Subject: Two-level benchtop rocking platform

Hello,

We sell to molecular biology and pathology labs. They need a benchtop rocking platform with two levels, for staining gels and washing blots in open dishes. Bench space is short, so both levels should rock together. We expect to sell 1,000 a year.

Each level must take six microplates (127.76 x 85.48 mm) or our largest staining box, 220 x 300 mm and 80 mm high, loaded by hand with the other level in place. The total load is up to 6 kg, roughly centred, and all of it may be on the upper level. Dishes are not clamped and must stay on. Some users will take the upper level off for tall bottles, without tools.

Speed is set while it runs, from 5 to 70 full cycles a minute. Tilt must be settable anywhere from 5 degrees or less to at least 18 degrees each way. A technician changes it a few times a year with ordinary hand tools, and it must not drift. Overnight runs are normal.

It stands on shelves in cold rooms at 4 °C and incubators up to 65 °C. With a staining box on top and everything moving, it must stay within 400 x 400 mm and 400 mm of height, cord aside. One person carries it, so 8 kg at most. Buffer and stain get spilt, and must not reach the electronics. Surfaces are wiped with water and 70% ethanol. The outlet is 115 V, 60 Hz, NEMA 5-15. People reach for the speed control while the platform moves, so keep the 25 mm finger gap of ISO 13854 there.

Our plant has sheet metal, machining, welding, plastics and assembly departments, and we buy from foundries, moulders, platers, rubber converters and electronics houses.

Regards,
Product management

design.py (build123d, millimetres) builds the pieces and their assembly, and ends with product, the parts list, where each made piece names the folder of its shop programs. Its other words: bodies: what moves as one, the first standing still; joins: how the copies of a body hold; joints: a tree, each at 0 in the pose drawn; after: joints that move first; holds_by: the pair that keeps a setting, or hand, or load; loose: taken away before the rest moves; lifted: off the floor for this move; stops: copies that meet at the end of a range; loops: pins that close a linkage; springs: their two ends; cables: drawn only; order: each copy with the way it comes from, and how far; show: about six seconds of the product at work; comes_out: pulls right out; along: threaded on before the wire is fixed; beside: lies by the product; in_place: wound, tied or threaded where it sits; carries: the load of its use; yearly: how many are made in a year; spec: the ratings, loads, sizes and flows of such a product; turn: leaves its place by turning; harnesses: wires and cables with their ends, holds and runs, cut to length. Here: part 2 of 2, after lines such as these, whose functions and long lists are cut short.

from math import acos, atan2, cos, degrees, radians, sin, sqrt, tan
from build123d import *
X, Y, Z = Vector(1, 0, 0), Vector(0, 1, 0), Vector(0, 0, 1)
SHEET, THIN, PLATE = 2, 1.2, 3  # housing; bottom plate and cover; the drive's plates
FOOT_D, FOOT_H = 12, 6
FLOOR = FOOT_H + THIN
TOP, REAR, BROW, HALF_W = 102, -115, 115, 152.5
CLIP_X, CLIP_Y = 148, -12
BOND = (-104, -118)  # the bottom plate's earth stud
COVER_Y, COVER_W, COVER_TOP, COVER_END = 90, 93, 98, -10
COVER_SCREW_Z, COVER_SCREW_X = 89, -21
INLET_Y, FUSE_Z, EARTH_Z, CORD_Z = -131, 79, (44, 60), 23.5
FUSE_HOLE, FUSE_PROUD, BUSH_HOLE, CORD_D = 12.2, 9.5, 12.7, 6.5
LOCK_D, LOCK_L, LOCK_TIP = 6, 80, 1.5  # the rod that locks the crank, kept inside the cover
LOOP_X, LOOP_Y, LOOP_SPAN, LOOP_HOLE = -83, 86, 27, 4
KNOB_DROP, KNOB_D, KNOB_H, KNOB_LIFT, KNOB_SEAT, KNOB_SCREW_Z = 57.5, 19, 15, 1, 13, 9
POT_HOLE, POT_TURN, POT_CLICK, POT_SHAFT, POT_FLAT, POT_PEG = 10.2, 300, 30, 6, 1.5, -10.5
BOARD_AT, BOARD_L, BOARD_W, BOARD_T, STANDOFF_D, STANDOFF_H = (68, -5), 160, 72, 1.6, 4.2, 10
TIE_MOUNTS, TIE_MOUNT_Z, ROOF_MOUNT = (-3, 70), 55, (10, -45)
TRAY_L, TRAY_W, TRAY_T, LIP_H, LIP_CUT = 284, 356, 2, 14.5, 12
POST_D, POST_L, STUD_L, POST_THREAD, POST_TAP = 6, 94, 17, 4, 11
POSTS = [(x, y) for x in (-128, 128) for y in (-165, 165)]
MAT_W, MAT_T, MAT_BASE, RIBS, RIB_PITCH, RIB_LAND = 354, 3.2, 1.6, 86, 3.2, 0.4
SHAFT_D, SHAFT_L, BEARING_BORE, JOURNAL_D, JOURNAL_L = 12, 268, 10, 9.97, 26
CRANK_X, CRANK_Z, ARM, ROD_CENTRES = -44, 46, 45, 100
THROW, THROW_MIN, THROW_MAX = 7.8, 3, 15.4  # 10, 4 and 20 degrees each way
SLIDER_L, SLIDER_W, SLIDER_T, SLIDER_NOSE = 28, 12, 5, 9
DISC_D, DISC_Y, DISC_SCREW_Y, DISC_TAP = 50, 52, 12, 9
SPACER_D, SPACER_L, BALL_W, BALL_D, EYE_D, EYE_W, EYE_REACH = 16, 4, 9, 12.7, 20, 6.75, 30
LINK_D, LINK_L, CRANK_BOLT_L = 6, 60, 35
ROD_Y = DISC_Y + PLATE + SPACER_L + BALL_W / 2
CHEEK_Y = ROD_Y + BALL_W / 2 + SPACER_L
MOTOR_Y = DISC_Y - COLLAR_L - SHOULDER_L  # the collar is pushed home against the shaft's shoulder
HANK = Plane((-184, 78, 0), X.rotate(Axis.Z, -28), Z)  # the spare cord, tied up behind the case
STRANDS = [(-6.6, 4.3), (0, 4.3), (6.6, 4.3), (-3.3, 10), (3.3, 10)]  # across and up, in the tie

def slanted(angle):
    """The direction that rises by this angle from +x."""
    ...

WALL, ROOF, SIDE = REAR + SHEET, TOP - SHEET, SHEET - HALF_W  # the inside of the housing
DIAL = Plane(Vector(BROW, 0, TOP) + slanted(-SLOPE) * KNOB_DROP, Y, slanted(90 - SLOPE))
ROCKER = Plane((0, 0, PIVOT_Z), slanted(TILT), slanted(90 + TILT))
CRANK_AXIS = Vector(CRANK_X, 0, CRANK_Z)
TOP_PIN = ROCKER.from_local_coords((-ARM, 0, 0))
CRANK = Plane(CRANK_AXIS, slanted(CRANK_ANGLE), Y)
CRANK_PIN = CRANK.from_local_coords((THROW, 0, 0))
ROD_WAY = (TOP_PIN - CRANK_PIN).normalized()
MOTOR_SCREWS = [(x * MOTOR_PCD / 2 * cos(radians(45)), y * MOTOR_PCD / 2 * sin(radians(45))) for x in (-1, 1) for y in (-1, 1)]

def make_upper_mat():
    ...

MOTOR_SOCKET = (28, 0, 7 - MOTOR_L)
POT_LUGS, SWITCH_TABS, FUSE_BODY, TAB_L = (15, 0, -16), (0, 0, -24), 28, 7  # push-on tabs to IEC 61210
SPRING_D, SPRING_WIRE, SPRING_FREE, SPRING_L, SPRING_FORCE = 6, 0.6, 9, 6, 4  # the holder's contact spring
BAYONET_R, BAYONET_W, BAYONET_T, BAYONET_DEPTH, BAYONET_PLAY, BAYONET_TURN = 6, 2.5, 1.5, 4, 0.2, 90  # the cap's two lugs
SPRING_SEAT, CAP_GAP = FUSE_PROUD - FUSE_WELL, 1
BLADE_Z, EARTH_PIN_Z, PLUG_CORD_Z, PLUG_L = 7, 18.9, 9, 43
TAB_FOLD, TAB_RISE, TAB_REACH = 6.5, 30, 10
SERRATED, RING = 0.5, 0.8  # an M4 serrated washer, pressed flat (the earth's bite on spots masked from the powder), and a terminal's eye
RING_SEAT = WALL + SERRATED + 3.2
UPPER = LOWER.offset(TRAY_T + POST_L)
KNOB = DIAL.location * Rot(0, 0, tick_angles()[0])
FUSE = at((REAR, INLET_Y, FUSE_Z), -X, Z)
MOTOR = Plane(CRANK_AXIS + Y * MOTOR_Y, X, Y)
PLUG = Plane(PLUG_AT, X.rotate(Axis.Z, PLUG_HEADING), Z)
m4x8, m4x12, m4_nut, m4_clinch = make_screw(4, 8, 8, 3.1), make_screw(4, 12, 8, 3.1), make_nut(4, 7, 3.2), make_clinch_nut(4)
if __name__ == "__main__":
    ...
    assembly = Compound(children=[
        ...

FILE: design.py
        *[UPPER.location * Pos(x, y, TRAY_T + SERRATED) * m4x8 for x, y in POSTS],  # Post screw
        UPPER.location * Pos(0, 0, TRAY_T) * make_upper_mat(),  # Upper mat-1
    ])


def made(folder, material, finish, **more):
    return {"folder": folder, "material": material, "finish": finish, **more}


def bought(name, **more):
    return {"bought": name, **more}


def thread(male, d, pitch, start, end):
    return {"male": male, "d": d, "pitch": pitch, "from": start, "to": end}


def copies(name, *numbers):
    """Copies 1 to n, or from the first number to the second."""
    first, last = numbers if len(numbers) == 2 else (1, *numbers)
    return [f"{name}-{k}" for k in range(first, last + 1)]


def inside(names, way, lift=8):
    """Up through the open bottom of the housing, then the last bit against the way given."""
    return {"put": [names] if isinstance(names, str) else names, "path": [*[w * lift for w in way], -Z * 120]}


def put(names, way, travel=30, **more):
    return {"put": [names] if isinstance(names, str) else names, "from": way, "travel": travel, **more}


def bight(way, lean, z):
    """A loop of the hank, to one side of its tie."""
    return [HANK.from_local_coords((x + lean * y / 90, way * y, z)) for x, y in ((-14, 35), (-24, 68), (0, 92), (24, 68), (14, 35))]


PAINT, STAINLESS, ZINC, BLACK = "#dcd8e2 paint", "stainless steel", "zinc steel", "black plastic"
GEARMOTOR = "planetary DC gearmotor 24 V 45 W with Hall encoder, 85 rpm, 3 N m, 52 mm, gears for 8 N m, 12 mm shaft in two ball bearings for 400 N at 37 mm"
PILLOW = "pressed-steel pillow block ball bearing, 10 mm bore"
ROD_END = "rod end M6 female, 6 mm bore"
POT = "rotary potentiometer 10k with mains switch 250 V 2 A and insulating shaft, sealed in the bush by an O-ring"
SPRING_TRAVEL = SPRING_FREE - SPRING_L
HOLDER = f"panel fuse holder 6.3 x 32, 250 V 10 A, bayonet cap, with compression spring {SPRING_FORCE} N as fitted, {SPRING_FORCE / SPRING_TRAVEL:.2f} N/mm, free length {SPRING_FREE}"
MAINS_PLUG = "moulded mains plug NEMA 5-15P 125 V 10 A"
TRAY_UP, INWARD = ROCKER.z_dir, -DIAL.z_dir
TIE_LIFT = 6.8
LOCKED = [("Ring set screw", "Bearing ring", 2), ("Block screw", "Top clinch nut", 4), ("Tray screw", "Cradle clinch nut", 4),
          ("Bracket screw", "Bracket clinch nut", 4), ("Head screw", "Head clinch nut", 2)]
COVER_FREE = {"rear screw": 720, "under screw": 2520}
FUSE_GRIP = (REAR - FUSE_PROUD - 6, INLET_Y, FUSE_Z + 8)
WING_GRIP = CRANK.from_local_coords((THROW + 13, 0, CHEEK_Y + 9))
KNOB_GRIP = DIAL.from_local_coords((KNOB_D / 2 - 0.5, 0, KNOB_SCREW_Z + KNOB_LIFT))

product = {
    "name": "Two-tier rocking platform",
    "yearly": 1000,
    "pieces": {
        "Housing": made("housing", "aluminium 5754", PAINT),
        "Hole rim": made("rim", "aluminium 5754", PAINT),
        "Bottom plate": made("bottom_plate", "steel DC01", PAINT),
        "Access cover": made("cover", "steel DC01", PAINT),
        "Lower tray": made("lower_tray", "aluminium 5754", PAINT),
        "Upper tray": made("upper_tray", "aluminium 5754", PAINT),
        "Lower mat": made("lower_mat", "rubber EPDM", "black rubber"),
        "Upper mat": made("upper_mat", "rubber EPDM", "black rubber"),
        "Post": made("post", "stainless steel 303", STAINLESS, threads=[thread(True, 4, 0.7, [0, 0, -STUD_L], [0, 0, -1]), thread(False, 4, 0.7, [0, 0, POST_L], [0, 0, POST_L - POST_TAP])]),
        "Cradle": made("cradle", "mild steel S235", ZINC),
        "Pivot shaft": made("pivot_shaft", "mild steel S235", ZINC),
        "Motor bracket": made("motor_bracket", "mild steel S235", ZINC),
        "Shaft collar": made("collar", "free-cutting steel 11SMnPb30", ZINC),
        "Drive disc": made("disc", "mild steel S235", ZINC),
        "Spacer": made("spacer", "stainless steel 303", STAINLESS),
        "Block riser": made("riser", "stainless steel 303", STAINLESS),
        "Crank slider": made("slider", "mild steel S235", ZINC, threads=[thread(False, 6, 1, [0, 0, 0], [0, 0, -SLIDER_T])]),
        "Locking rod": made("locking_rod", "stainless steel 303", STAINLESS),
        "Speed scale": made("scale", "PC", "#b9bcc4 plastic"),
        "Rating label": made("label", "PET", "white plastic"),
        "Speed board": made("board", "FR4", "green plastic"),
        "Gearmotor": bought(GEARMOTOR, finish="steel", material="steel", grams=950, threads=[thread(False, 5, 0.8, [x, y, 0], [x, y, -10]) for x, y in MOTOR_SCREWS]),
        "Motor shaft": bought(GEARMOTOR, finish="steel", material="steel", grams=57),
        "Pillow block": bought(PILLOW, finish=ZINC, material="steel", grams=110),
        "Bearing ring": bought(PILLOW, finish="steel", material="steel", grams=24, threads=[thread(False, 4, 0.7, [9, 0, 12], [5, 0, 12])]),
        "Rod end": bought(ROD_END, finish=ZINC, material="steel", grams=21, threads=[thread(False, 6, 1, [0, 0, EYE_REACH], [0, 0, EYE_REACH - 14])]),
        "Rod end ball": bought(ROD_END, finish="chrome", material="steel", grams=5),
        "Potentiometer": bought(POT, finish=ZINC, material="steel", grams=28, threads=[thread(True, 10, 0.75, [0, 0, 0], [0, 0, 6])]),
        "Potentiometer shaft": bought(POT, finish=BLACK, material="PA6-GF30", grams=1),
        "Panel nut": bought("potentiometer nut M10x0.75, 14 mm across", finish=ZINC, material="steel", grams=1.8, threads=[thread(False, 10, 0.75, [0, 0, 0], [0, 0, 2.5])]),
        "Panel lock washer": bought("potentiometer lock washer 10 x 15, toothed", finish=ZINC, material="steel", grams=0.4),  # earths the bush
        "Knob": bought("pointer knob 19 mm for a 6 mm shaft, with brass insert", finish=BLACK, material="ABS", grams=6,
                       threads=[thread(False, 3, 0.5, [-9, 0, KNOB_SCREW_Z], [-3, 0, KNOB_SCREW_Z])]),
        "Standoff": bought("self-clinching blind standoff M3 x 10", finish=ZINC, material="steel", grams=0.8, threads=[thread(False, 3, 0.5, [0, 0, STANDOFF_H], [0, 0, STANDOFF_H - 6])]),
        "Earth tab": bought("push-on earth tab 6.3 x 0.8 with M4 eye", finish="nickel", material="brass", grams=0.7),
        "Fuse holder": bought(HOLDER, finish=BLACK, material="bakelite", grams=11, threads=[thread(True, 12, 1, [0, 0, 0], [0, 0, -12])]),
        "Fuse cap": bought(HOLDER, finish=BLACK, material="bakelite", grams=4),
        "Fuse spring": bought(HOLDER, finish="nickel", material="beryllium copper", grams=0.2),
        "Fuse": bought("fuse 6.3 x 32, 1 A slow, 250 V", finish="clear", material="glass", grams=2),
        "Cord bush": bought("snap-in strain relief bush for 6.5 mm cord", finish=BLACK, material="PA6", grams=2),
        "Plug": bought(MAINS_PLUG, finish=BLACK, material="PVC", grams=22),
        "Plug blade": bought(MAINS_PLUG, finish="nickel", material="brass", grams=1.3),
        "Plug earth pin": bought(MAINS_PLUG, finish="nickel", material="brass", grams=3),
        "Tie mount": bought("self-adhesive cable tie mount 19 x 19", finish="white plastic", material="PA6", grams=1),
        "Tie base": bought("screw-on cable tie mount M4", finish="white plastic", material="PA6", grams=1),
        "Rod loop": bought("silicone rubber strip 3 x 1.2, 60 Shore A, 70 long", finish="white plastic", material="silicone", grams=0.3),
        "Cord tie": bought("twist tie 4 x 100", finish=BLACK, material="PVC", grams=0.5, flexible=True),
        "Foot": bought("FOOT 12x6"),
        **dict.fromkeys(["Bottom screw", "Cover screw"], bought("ISO7045 M4x6")),
        **dict.fromkeys(["Bracket screw", "Head screw", "Tray screw", "Post screw"], bought("ISO7045 M4x8")),
        "Nose screw": bought("ISO7045 M4x10"),
        "Earth screw": bought("ISO7045 M4x12"),
        "Earth stud": bought("STUD M4x10"),
        "Ear stud": bought("STUD M4x12"),
        **dict.fromkeys(["Earth lock nut", "Ear nut", "Nose nut"], bought("ISO10511 M4")),
        **dict.fromkeys(["Clinch nut", "Bracket clinch nut", "Head clinch nut", "Cradle clinch nut"], bought("CLINCH M4")),
        **dict.fromkeys(["Earth washer", "Wing nut washer", "Post screw washer"], bought("DIN6798 serrated lock washer M4", finish=ZINC, material="steel", grams=0.2)),
        "Crank lock washer": bought("DIN6798 serrated lock washer M6", finish=ZINC, material="steel", grams=0.4),
        "Block screw": bought("ISO7045 M5x30"),
        "Board screw": bought("ISO7045 M3x6"),
        "Disc screw": bought("ISO7380 M4x10"),
        "Motor screw": bought("ISO7380 M5x10"),
        "Collar set screw": bought("ISO4026 M6x12"),
        "Ring set screw": bought("ISO4026 M4x4"),
        "Knob set screw": bought("ISO4026 M3x6"),
        "Crank bolt": bought(f"ROD M6x{CRANK_BOLT_L}"),
        "Connecting rod": bought(f"ROD M6x{LINK_L}"),
        "Lug bolt": bought("ISO4017 M6x25"),
        "Lug nut": bought("ISO7040 M6"),
        "Jam nut": bought("ISO4035 M6"),
        "Washer": bought("ISO7089 M6"),
        "Ear washer": bought("ISO7089 M4"),
        "Crank wing nut": bought("DIN315 M6"),
        "Post wing nut": bought("wing nut M4 with nylon insert", finish=ZINC, material="steel", grams=2.2, threads=[thread(False, 4, 0.7, [0, 0, 0], [0, 0, 7.5])]),
        "Earth nut": bought("ISO4032 M4"),
        "Fuse holder nut": bought("ISO4035 M12x1"),
        "Top clinch nut": bought("CLINCH M5"),
    },
    "bodies": {
        "case": ["Housing-1"],
        "crank": ["Motor shaft-1", "Shaft collar-1", "Collar set screw-1", "Drive disc-1", *copies("Disc screw", 2)],
        "crank pin": ["Crank slider-1", "Crank bolt-1", "Spacer-1", "Rod end ball-1", "Washer-1", "Crank lock washer-1"],
        "wing nut": ["Crank wing nut-1"],
        "rod": ["Connecting rod-1", *copies("Rod end", 2), *copies("Jam nut", 2)],
        "trays": ["Cradle-1", "Pivot shaft-1", *copies("Bearing ring", 2), *copies("Ring set screw", 2), "Lug bolt-1", "Lug nut-1", "Spacer-2", "Rod end ball-2",
                  "Lower tray-1", "Upper tray-1", "Lower mat-1", *copies("Cradle clinch nut", 4), *copies("Tray screw", 4), *copies("Post", 4),
                  *copies("Wing nut washer", 4), *copies("Post wing nut", 4), *copies("Post screw washer", 4), *copies("Post screw", 4)],
        "mat": ["Upper mat-1"],
        "knob": ["Knob-1", "Knob set screw-1", "Potentiometer shaft-1"],
        "fuse cap": ["Fuse cap-1", "Fuse-1"],
        "cover": ["Access cover-1", "Rod loop-1"],
        "locking rod": ["Locking rod-1"],
        "rear screw": ["Cover screw-1"],
        "under screw": ["Cover screw-2"],
    },
    "joins": [
        *[[nut, "Housing-1", "press"] for nut in copies("Clinch nut", 7) + copies("Top clinch nut", 4) + copies("Standoff", 4) + copies("Ear stud", 2)],
        *[[nut, "Bottom plate-1", "press"] for nut in ("Clinch nut-8", "Earth stud-1")],
        *[[nut, "Motor bracket-1", "press"] for nut in copies("Bracket clinch nut", 4) + copies("Head clinch nut", 2)],
        *[[nut, "Cradle-1", "press"] for nut in copies("Cradle clinch nut", 4)],
        # Threadlocker on the screws that turn or shake
        ["Collar set screw-1", "Shaft collar-1", "glue"],
        ["Crank bolt-1", "Crank slider-1", "glue"],
        *[[screw, "Shaft collar-1", "glue"] for screw in copies("Disc screw", 2)],
        *[[screw, "Gearmotor-1", "glue"] for screw in copies("Motor screw", 4)],
        *[[*pair, "glue"] for screw, nut, count in LOCKED for pair in zip(copies(screw, count), copies(nut, count))],
        *[[foot, "Bottom plate-1", "glue"] for foot in copies("Foot", 4)],
        *[[stuck, "Housing-1", "glue"] for stuck in ["Rating label-1", "Speed scale-1", *copies("Tie mount", 3)]],
        ["Cord bush-1", "Housing-1", "snap"],
        ["Fuse-1", "Fuse cap-1", "press"],  # a spring clip in the cap holds the fuse
        ["Pivot shaft-1", "Cradle-1", "weld"],  # TIG fillets outside both cheeks
        ["Hole rim-1", "Housing-1", "weld"],
        ["Rod loop-1", "Access cover-1", "tie"],
        ["Lower mat-1", "Lower tray-1", "rests"],
    ],
    "joints": [
        # The crank runs at every throw. At rest the gears' friction holds it; a load that overcomes this is let down slowly by the shorted motor
        {"name": "crank", "type": "hinge", "on": "case", "moves": "crank", "at": CRANK_AXIS + Y * MOTOR_Y, "axis": Y, "after": {"throw": 0}, "holds_by": ["Gearmotor-1", "Motor shaft-1"]},
        # Set with the collar's hole turned to the rear wall; the wing nut, tightened with pliers to 2.5 N m, holds 600 N along the slot
        {"name": "throw", "type": "slide", "on": "crank", "moves": "crank pin", "at": CRANK_PIN + Y * DISC_Y, "axis": CRANK.x_dir, "range": [THROW_MIN - THROW, THROW_MAX - THROW],
         "after": {"clamp": 180, "crank": 0}, "holds_by": ["Crank slider-1", "Drive disc-1"]},
        {"name": "clamp", "type": "screw", "on": "crank pin", "moves": "wing nut", "at": CRANK_PIN + Y * CHEEK_Y, "axis": Y, "pitch": 1, "range": [0, 4320], "comes_out": True},
        {"name": "rod", "type": "hinge", "on": "crank pin", "moves": "rod", "at": CRANK_PIN + Y * ROD_Y, "axis": Y},
        {"name": "rock", "type": "hinge", "on": "case", "moves": "trays", "at": ROCKER.origin, "axis": Y},
        {"name": "mat", "type": "slide", "on": "trays", "moves": "mat", "at": UPPER.origin, "axis": TRAY_UP, "range": [0, 40], "loose": True},
        {"name": "speed", "type": "hinge", "on": "case", "moves": "knob", "at": DIAL.origin, "axis": INWARD, "range": [0, POT_TURN], "holds_by": ["Potentiometer-1", "Potentiometer shaft-1"]},
        # The bayonet lets the cap slide only after its quarter turn
        {"name": "fuse", "type": "turn-slide", "on": "case", "moves": "fuse cap", "at": FUSE.position, "axis": -X, "range": {"turn": [0, BAYONET_TURN], "slide": [0, 40]}, "comes_out": True,
         "after": {"fuse.turn": BAYONET_TURN}, "holds_by": ["Fuse holder-1", "Fuse cap-1"]},
        {"name": "rear screw", "type": "screw", "on": "case", "moves": "rear screw", "at": [REAR, COVER_Y, COVER_SCREW_Z], "axis": -X, "pitch": 0.7, "range": [0, 2520], "comes_out": True},
        {"name": "under screw", "type": "screw", "on": "case", "moves": "under screw", "at": [COVER_SCREW_X, COVER_Y, FOOT_H], "axis": -Z, "pitch": 0.7, "range": [0, 2520], "comes_out": True, "lifted": True},
        {"name": "cover", "type": "slide", "on": "case", "moves": "cover", "at": [REAR, COVER_Y, CRANK_Z], "axis": -Z, "range": [0, 100], "comes_out": True,
         "after": COVER_FREE, "lifted": True, "holds_by": ["Cover screw-2", "Access cover-1"]},
        # Out of its loop, the rod goes through the rear wall into the collar; only its storage is a joint
        {"name": "locking rod", "type": "slide", "on": "cover", "moves": "locking rod", "at": [LOOP_X, LOOP_Y, FOOT_H + LOCK_D / 2], "axis": X, "range": [0, 100], "comes_out": True,
         "after": {**COVER_FREE, "cover": 100}, "lifted": True, "holds_by": ["Rod loop-1", "Locking rod-1"]},
    ],
    "stops": [{"joint": "throw", "at": end - THROW, "between": ["Crank bolt-1", "Drive disc-1"]} for end in (THROW_MIN, THROW_MAX)],
    "loops": [{"between": ["rod", "trays"], "at": TOP_PIN + Y * ROD_Y, "axis": Y}],
    "springs": [{"copy": "Fuse spring-1", "from": ["case", FUSE.position - X * SPRING_SEAT], "to": ["fuse cap", FUSE.position - X * (SPRING_SEAT + SPRING_L)]}],
    "order": [
        {"put": ["Housing-1"]},
        put("Hole rim-1", Z),
        inside(copies("Clinch nut", 6)[::2], [Z, Y * 3]),
        inside(copies("Clinch nut", 6)[1::2], [Z, -Y * 3]),
        put("Clinch nut-7", X, 8),
        put(copies("Top clinch nut", 4), -Z, 8),
        put(copies("Standoff", 4), Z),
        put(copies("Ear stud", 2), -X),
        put("Speed scale-1", DIAL.z_dir),
        put("Rating label-1", -X),
        put(copies("Tie mount", 2), Y),
        put("Tie mount-3", -Z, 100),
        inside("Tie base-1", [Z, -X * 4]),
        put("Nose screw-1", -Z),
        inside("Nose nut-1", [Z * 1.3, -X * 4]),
        put(["Potentiometer-1", "Potentiometer shaft-1"], INWARD, 25),
        put("Panel lock washer-1", DIAL.z_dir),
        put("Panel nut-1", DIAL.z_dir),
        put("Knob-1", DIAL.z_dir),
        put("Knob set screw-1", -Plane(KNOB).x_dir, 15),
        put("Speed board-1", -Z, 100),
        put(copies("Board screw", 4), -Z, 100),
        {"group": "fuse holder", "steps": [
            {"put": ["Fuse holder-1", "Fuse spring-1"]},
            put("Fuse-1", -X, 40),
            put("Fuse cap-1", -X, turn={"at": FUSE.position, "axis": -X, "angle": BAYONET_TURN})]},
        put("@fuse holder", -X, 50),
        inside("Fuse holder nut-1", [X * 4.5, Y * 2]),
        put(copies("Earth screw", 2), -X),
        put(copies("Earth washer", 2), X, 15),
        put(copies("Earth nut", 2), X, 15),
        {"group": "crank", "steps": [
            {"put": ["Shaft collar-1"]},
            put("Crank slider-1", Y),
            put("Crank bolt-1", Y),
            put("Drive disc-1", Y, 40),
            put(copies("Disc screw", 2), Y)]},
        {"group": "rod", "steps": [
            {"put": ["Connecting rod-1"]},
            put("Jam nut-1", -ROD_WAY),
            put("Jam nut-2", ROD_WAY),
            put(["Rod end-1", "Rod end ball-1"], -ROD_WAY),
            put(["Rod end-2", "Rod end ball-2"], ROD_WAY)]},
        {"group": "drive", "steps": [
            {"put": ["Motor bracket-1"]},
            put(copies("Bracket clinch nut", 4), Z, 8),
            put(copies("Head clinch nut", 2), -Z, 8),
            put(["Gearmotor-1", "Motor shaft-1"], -Y, 40),
            put(copies("Motor screw", 4), Y),
            put("@crank", Y),
            put("Collar set screw-1", -CRANK.x_dir),
            put("Spacer-1", Y, 40),
            put("@rod", Y),
            put("Washer-1", Y),
            put("Crank lock washer-1", Y),
            put("Crank wing nut-1", Y)]},
        {"put": ["@drive"], "path": [X * 12, -Z * 165]},
        put(copies("Head screw", 2), Z),
        inside(copies("Ear washer", 2), [X * 3.8, -Y * 3]),
        inside(copies("Ear nut", 2), [X * 3.8, -Y * 3]),
        put(["Plug-1", *copies("Plug blade", 2), "Plug earth pin-1"], Z),
        {"put": ["Cord tie-1"], "in_place": "tied"},
        put("Cord bush-1", -X),
        put(copies("Earth lock nut", 2), X, 15),
        {"group": "bottom", "steps": [
            {"put": ["Bottom plate-1"]},
            put("Clinch nut-8", Z),
            put("Earth stud-1", -Z),
            put("Earth washer-3", Z),
            put("Earth tab-1", Z),
            put("Earth lock nut-3", Z)]},
        put("@bottom", -Z, 40),
        put(copies("Bottom screw", 6) + copies("Bracket screw", 4), -Z),
        {"group": "pivot", "steps": [
            {"put": ["Cradle-1"]},
            put("Pivot shaft-1", Y, SHAFT_L),
            put(copies("Cradle clinch nut", 4), -TRAY_UP, 8),
            put(["Pillow block-1", "Bearing ring-1"], -Y, 40),
            put(["Pillow block-2", "Bearing ring-2"], Y, 40),
            put(copies("Ring set screw", 2), TRAY_UP)]},
        put(copies("Block riser", 4), Z),
        put("@pivot", Z, 40),
        put(copies("Block screw", 4), Z, 40),
        put("Spacer-2", -ROCKER.x_dir, 40),
        put("Lug bolt-1", -Y),
        put("Lug nut-1", Y, 15),
        {"group": "cover", "steps": [{"put": ["Access cover-1"]}, put("Locking rod-1", Z), {"put": ["Rod loop-1"], "in_place": "tied"}]},
        put("@cover", -Z, 100),
        put("Cover screw-1", -X),
        put("Cover screw-2", -Z),
        put(copies("Foot", 4), -Z),
        put("Lower tray-1", TRAY_UP),
        put(copies("Tray screw", 4), TRAY_UP),
        put("Lower mat-1", TRAY_UP),
        put(copies("Post", 4), TRAY_UP),
        put(copies("Wing nut washer", 4), -TRAY_UP, 20),
        put(copies("Post wing nut", 4), -TRAY_UP, 20),
        put("Upper tray-1", TRAY_UP),
        put(copies("Post screw washer", 4), TRAY_UP),
        put(copies("Post screw", 4), TRAY_UP),
        put("Upper mat-1", TRAY_UP),
    ],
    "harnesses": [
        {"name": "Mains", "after": "Cord bush-1",
         "ends": {"plug": {"on": "Plug-1", "drawn": "Plug-1", "by": "mould", "at": PLUG.from_local_coords((0, 0, PLUG_CORD_Z)), "out": -PLUG.x_dir},
                  "strip": {"by": "strip", "at": [REAR + 22, INLET_Y, CORD_Z], "along": X},
                  "earth": {"on": "Earth screw-1", "by": "ring M4", "at": [RING_SEAT, INLET_Y, EARTH_Z[0]], "out": Y, "row": X},
                  "fuse_in": {"on": "Fuse holder-1", "by": "spade 4.8", "at": [REAR + FUSE_BODY + TAB_L, INLET_Y + 4, FUSE_Z], "out": X},
                  "fuse_out": {"on": "Fuse holder-1", "by": "spade 4.8", "at": [REAR + FUSE_BODY + TAB_L, INLET_Y - 4, FUSE_Z], "out": X},
                  "board": {"board": "Speed board-1", "ref": "J1"},
                  "switch": {"on": "Potentiometer-1", "by": "spade 2.8", "at": DIAL.from_local_coords(Vector(SWITCH_TABS) - Z * (SHEET + TAB_L)), "out": INWARD, "row": Y, "pitch": 10}},
         "holds": {"bush": {"by": "Cord bush-1", "at": [REAR + 2, INLET_Y, CORD_Z], "along": X},
                   **{f"s{k}": {"by": "Cord tie-1", "at": HANK.from_local_coords((x, 0, z)), "along": HANK.y_dir} for k, (x, z) in enumerate(STRANDS)},
                   "fork": {"at": [TIE_MOUNTS[0] - 27, SIDE + TIE_LIFT + 2, TIE_MOUNT_Z], "along": X},
                   "t1": {"tie": "Tie mount-1", "at": [TIE_MOUNTS[0], SIDE + TIE_LIFT, TIE_MOUNT_Z], "along": X},
                   "t2": {"tie": "Tie mount-2", "at": [TIE_MOUNTS[1], SIDE + TIE_LIFT, TIE_MOUNT_Z], "along": X},
                   "t3": {"tie": "Tie base-1", "at": [CLIP_X, CLIP_Y - 11, FLOOR + SHEET + TIE_LIFT + 1], "along": Y}},
         "runs": [["plug", 125, "s3", 235, *bight(-1, 8, 11), "s4", 225, *bight(1, -6, 11)[::-1], "s0", 250, *bight(-1, -22, 4), "s1", 225, *bight(1, -6, 4), "s2",
                   272, [-201, 22, 14], [-205, -29, 6], [-190, -75, 4], [-167, -107, 10], "bush", 20, "strip"],
                  ["strip", 75, [-78, -112, 34], "earth"], ["strip", 100, [-52, -127, 50], "fuse_in"], ["strip", 73, "fork"], ["fuse_out", 48, "fork"],
                  ["fork", 28, "t1", 76, "t2", 110, [98, -128, 50], [86, -90, 48], "board"], ["t2", 188, [120, -130, 30], [146, -80, 20], "t3", 47, [135, 0, 21], "switch"]],
         "cables": [{"kind": "3x0.75 mains cable", "d": CORD_D, "from": "plug", "to": "strip", "cores": [["L", "1", "1", "black", 0.5], ["N", "2", "2", "white", 0.5], ["PE", "3", "3", "green-yellow", 0]]}],  # 18 AWG
         "wires": [["L", "strip.1", "fuse_in.1", "0.75 mm2 black", 0.5], ["N", "strip.2", "board.2", "0.75 mm2 white", 0.5], ["PE", "strip.3", "earth.1", "0.75 mm2 green-yellow"],
                   ["L_FUSED", "fuse_out.1", "switch.1", "0.75 mm2 black", 0.5], ["L_SW", "switch.2", "board.1", "0.75 mm2 brown", 0.5]]},
        # Lug 1, the lowest, is the track's anticlockwise end: Off is 0 V, and the speed rises clockwise
        {"name": "Speed", "after": "Cord bush-1",
         "ends": {"board": {"board": "Speed board-1", "ref": "J3"},
                  "pot": {"on": "Potentiometer-1", "by": "solder", "at": DIAL.from_local_coords(Vector(POT_LUGS) - Z * SHEET), "out": INWARD, "row": DIAL.y_dir, "pitch": 5}},
         "runs": [["board", 100, [108, 28, 52], [130, 18, 38], "pot"]],
         "wires": [["GND", "board.1", "pot.1", "AWG24 blue", 0.01], ["SET", "board.2", "pot.2", "AWG24 yellow", 0.01], ["+5V", "board.3", "pot.3", "AWG24 red", 0.01]]},

        {"name": "Motor", "after": "Cord bush-1",
         "ends": {"board": {"board": "Speed board-1", "ref": "J2"},
                  "motor": {"on": "Gearmotor-1", "by": "JST XH 6", "at": MOTOR.from_local_coords(MOTOR_SOCKET), "out": X, "row": Z}},
         "holds": {"t": {"tie": "Tie mount-3", "at": [*ROOF_MOUNT, ROOF - TIE_LIFT], "along": -Y}},
         "runs": [["board", 132, [32, 30, 56], [24, -5, 72], "t", 110, [14, -82, 80], [10, -100, 52], "motor"]],
         "wires": [["M1", "board.1", "motor.1", "AWG22 red", 2.1], ["M2", "board.2", "motor.2", "AWG22 black", 2.1], ["GND", "board.3", "motor.3", "AWG24 blue", 0.02],
                   ["+5V", "board.4", "motor.4", "AWG24 orange", 0.02], ["HALL_A", "board.5", "motor.5", "AWG24 yellow", 0.01], ["HALL_B", "board.6", "motor.6", "AWG24 white", 0.01]]},
        {"name": "Plate earth", "after": "Cord bush-1",
         "ends": {"case": {"on": "Earth screw-2", "by": "ring M4", "at": [RING_SEAT, INLET_Y, EARTH_Z[1]], "out": Y, "row": X},
                  "plate": {"on": "Earth tab-1", "by": "spade 6.3", "at": Vector(*BOND, FLOOR + SERRATED + RING / 2) + X * TAB_FOLD + slanted(TAB_RISE) * TAB_REACH, "out": slanted(TAB_RISE), "row": Y}},
         "runs": [["case", 140, [-100, -85, 52], [-76, -98, 34], [-58, -116, 28], "plate"]],
         "wires": [["PE", "case.1", "plate.1", "0.75 mm2 green-yellow"]]},
    ],
    "show": [{"move": {"speed": 180}, "seconds": 1}, {"move": {"crank": 1080, "throw": 0}, "seconds": 4.5, "steady": True}, {"move": {"speed": 0}, "seconds": 0.5}],
    "beside": ["Cord tie-1"],  # twisted round the cord, with which it lies on the bench
    "carries": [{"on": ["Lower mat-1", "Upper mat-1"], "newtons": 69}],
    "spec": {
        "size": [None, None, 290], "grams": 7200, "volts": 115, "watts": 50, "range_c": [4, 65], "rpm": 80, "mates": [], "wetted": [], "meets": ["water", "ethanol"],
        "work": [{"drive": "crank", "by": "motor", "out": "rock", "travel": 20, "newtons": 5200, "rated": 3000}],
        "loads": [{"joint": "crank", "newton_metres": 3.4}],
        "acts": [
            {"act": "load a dish", "mate": "staining dish", "hold": "Upper mat-1", "by": ["weight"], "curve": [[0, 3], [100, 3]], "source": "worked"},
            {"act": "knob detent", "joint": "speed", "from": 0, "to": POT_CLICK, "grip": "Knob-1", "at": KNOB_GRIP, "hold": "Housing-1", "by": ["bought latch of the switch", "grease"],
             "curve": [[0, 8], [15, 45], [20, -10], [POT_CLICK, 10]], "source": "worked"},
            {"act": "set the speed", "joint": "speed", "from": POT_CLICK, "to": POT_TURN, "grip": "Knob-1", "at": KNOB_GRIP, "hold": "Housing-1", "by": ["grease"],
             "curve": [[POT_CLICK, 10], [POT_TURN - 3, 10], [POT_TURN, 60]], "source": "worked"},
            {"act": "switch off", "joint": "speed", "from": POT_TURN, "to": 0, "grip": "Knob-1", "at": KNOB_GRIP, "hold": "Housing-1", "by": ["bought latch of the switch", "grease"],
             "curve": [[POT_TURN, 10], [POT_CLICK, 10], [15, 45], [10, -10], [0, 8]], "source": "worked"},
            {"act": "peel off the mat", "joint": "mat", "from": 0, "to": 40, "grip": "Upper mat-1", "at": UPPER.from_local_coords((0, -MAT_W / 2, TRAY_T + 1)), "hold": "Upper tray-1", "by": ["weight"],
             "curve": [[0, 2.6], [40, 2.6]], "source": "worked"},
            {"act": "undo a cover screw", "joint": "under screw", "from": 0, "to": 2520, "grip": "Cover screw-2", "at": [COVER_SCREW_X + 4, COVER_Y, FOOT_H - THIN - 1], "hold": "Housing-1",
             "by": [["Cover screw-2", "Access cover-1"], "thread friction"], "curve": [[0, 600], [30, 20], [2520, 10]], "source": "worked"},
            {"act": "take off the cover", "joint": "cover", "from": 0, "to": 100, "grip": "Access cover-1", "at": [LOOP_X + 20, COVER_Y, FOOT_H - THIN], "hold": "Housing-1", "by": ["weight"],
             "curve": [[0, -1.9], [100, -1.9]], "source": "worked"},
            # The rod slips on the cover's paint at once, and drags the strap 4 mm before it slips in that
            {"act": "draw the locking rod from its loop", "joint": "locking rod", "from": 0, "to": 100, "grip": "Locking rod-1", "at": [LOOP_X + 35, LOOP_Y + LOCK_D / 2, FOOT_H + LOCK_D / 2], "hold": "Access cover-1",
             "by": [["Rod loop-1", "Locking rod-1"]], "curve": [[0, 0.7], [4, 2.5], [31, 2.5], [34, 0.05], [100, 0.05]], "source": "worked"},
            {"act": "slacken the wing nut", "joint": "clamp", "from": 0, "to": 180, "grip": "Crank wing nut-1", "at": WING_GRIP, "hold": "Shaft collar-1",
             "by": [["Crank wing nut-1", "Crank lock washer-1"], "thread friction"], "curve": [[0, 2000], [25, 60], [180, 20]], "source": "worked"},
            {"act": "slide the crank pin to full tilt", "joint": "throw", "from": 0, "to": THROW_MAX - THROW, "grip": "Crank wing nut-1", "at": WING_GRIP, "hold": "Shaft collar-1",
             "by": [["Crank slider-1", "Drive disc-1"], "weight"], "curve": [[0, 3], [THROW_MAX - THROW, 2]], "source": "worked"},
            {"act": "unlock the fuse cap", "joint": "fuse.turn", "from": 0, "to": BAYONET_TURN, "grip": "Fuse cap-1", "at": FUSE_GRIP, "hold": "Housing-1", "by": ["Fuse spring-1", "bought latch of the bayonet"],
             "curve": [[0, 20], [15, 100], [40, 40], [BAYONET_TURN, 20]], "source": "worked"},
            {"act": "draw the fuse", "joint": "fuse.slide", "from": 0, "to": 40, "grip": "Fuse cap-1", "at": FUSE_GRIP, "hold": "Housing-1", "by": ["Fuse spring-1"],
             "curve": [[0, -SPRING_FORCE], [SPRING_TRAVEL, 0.02], [40, 0.02]], "source": "worked"}]},
}
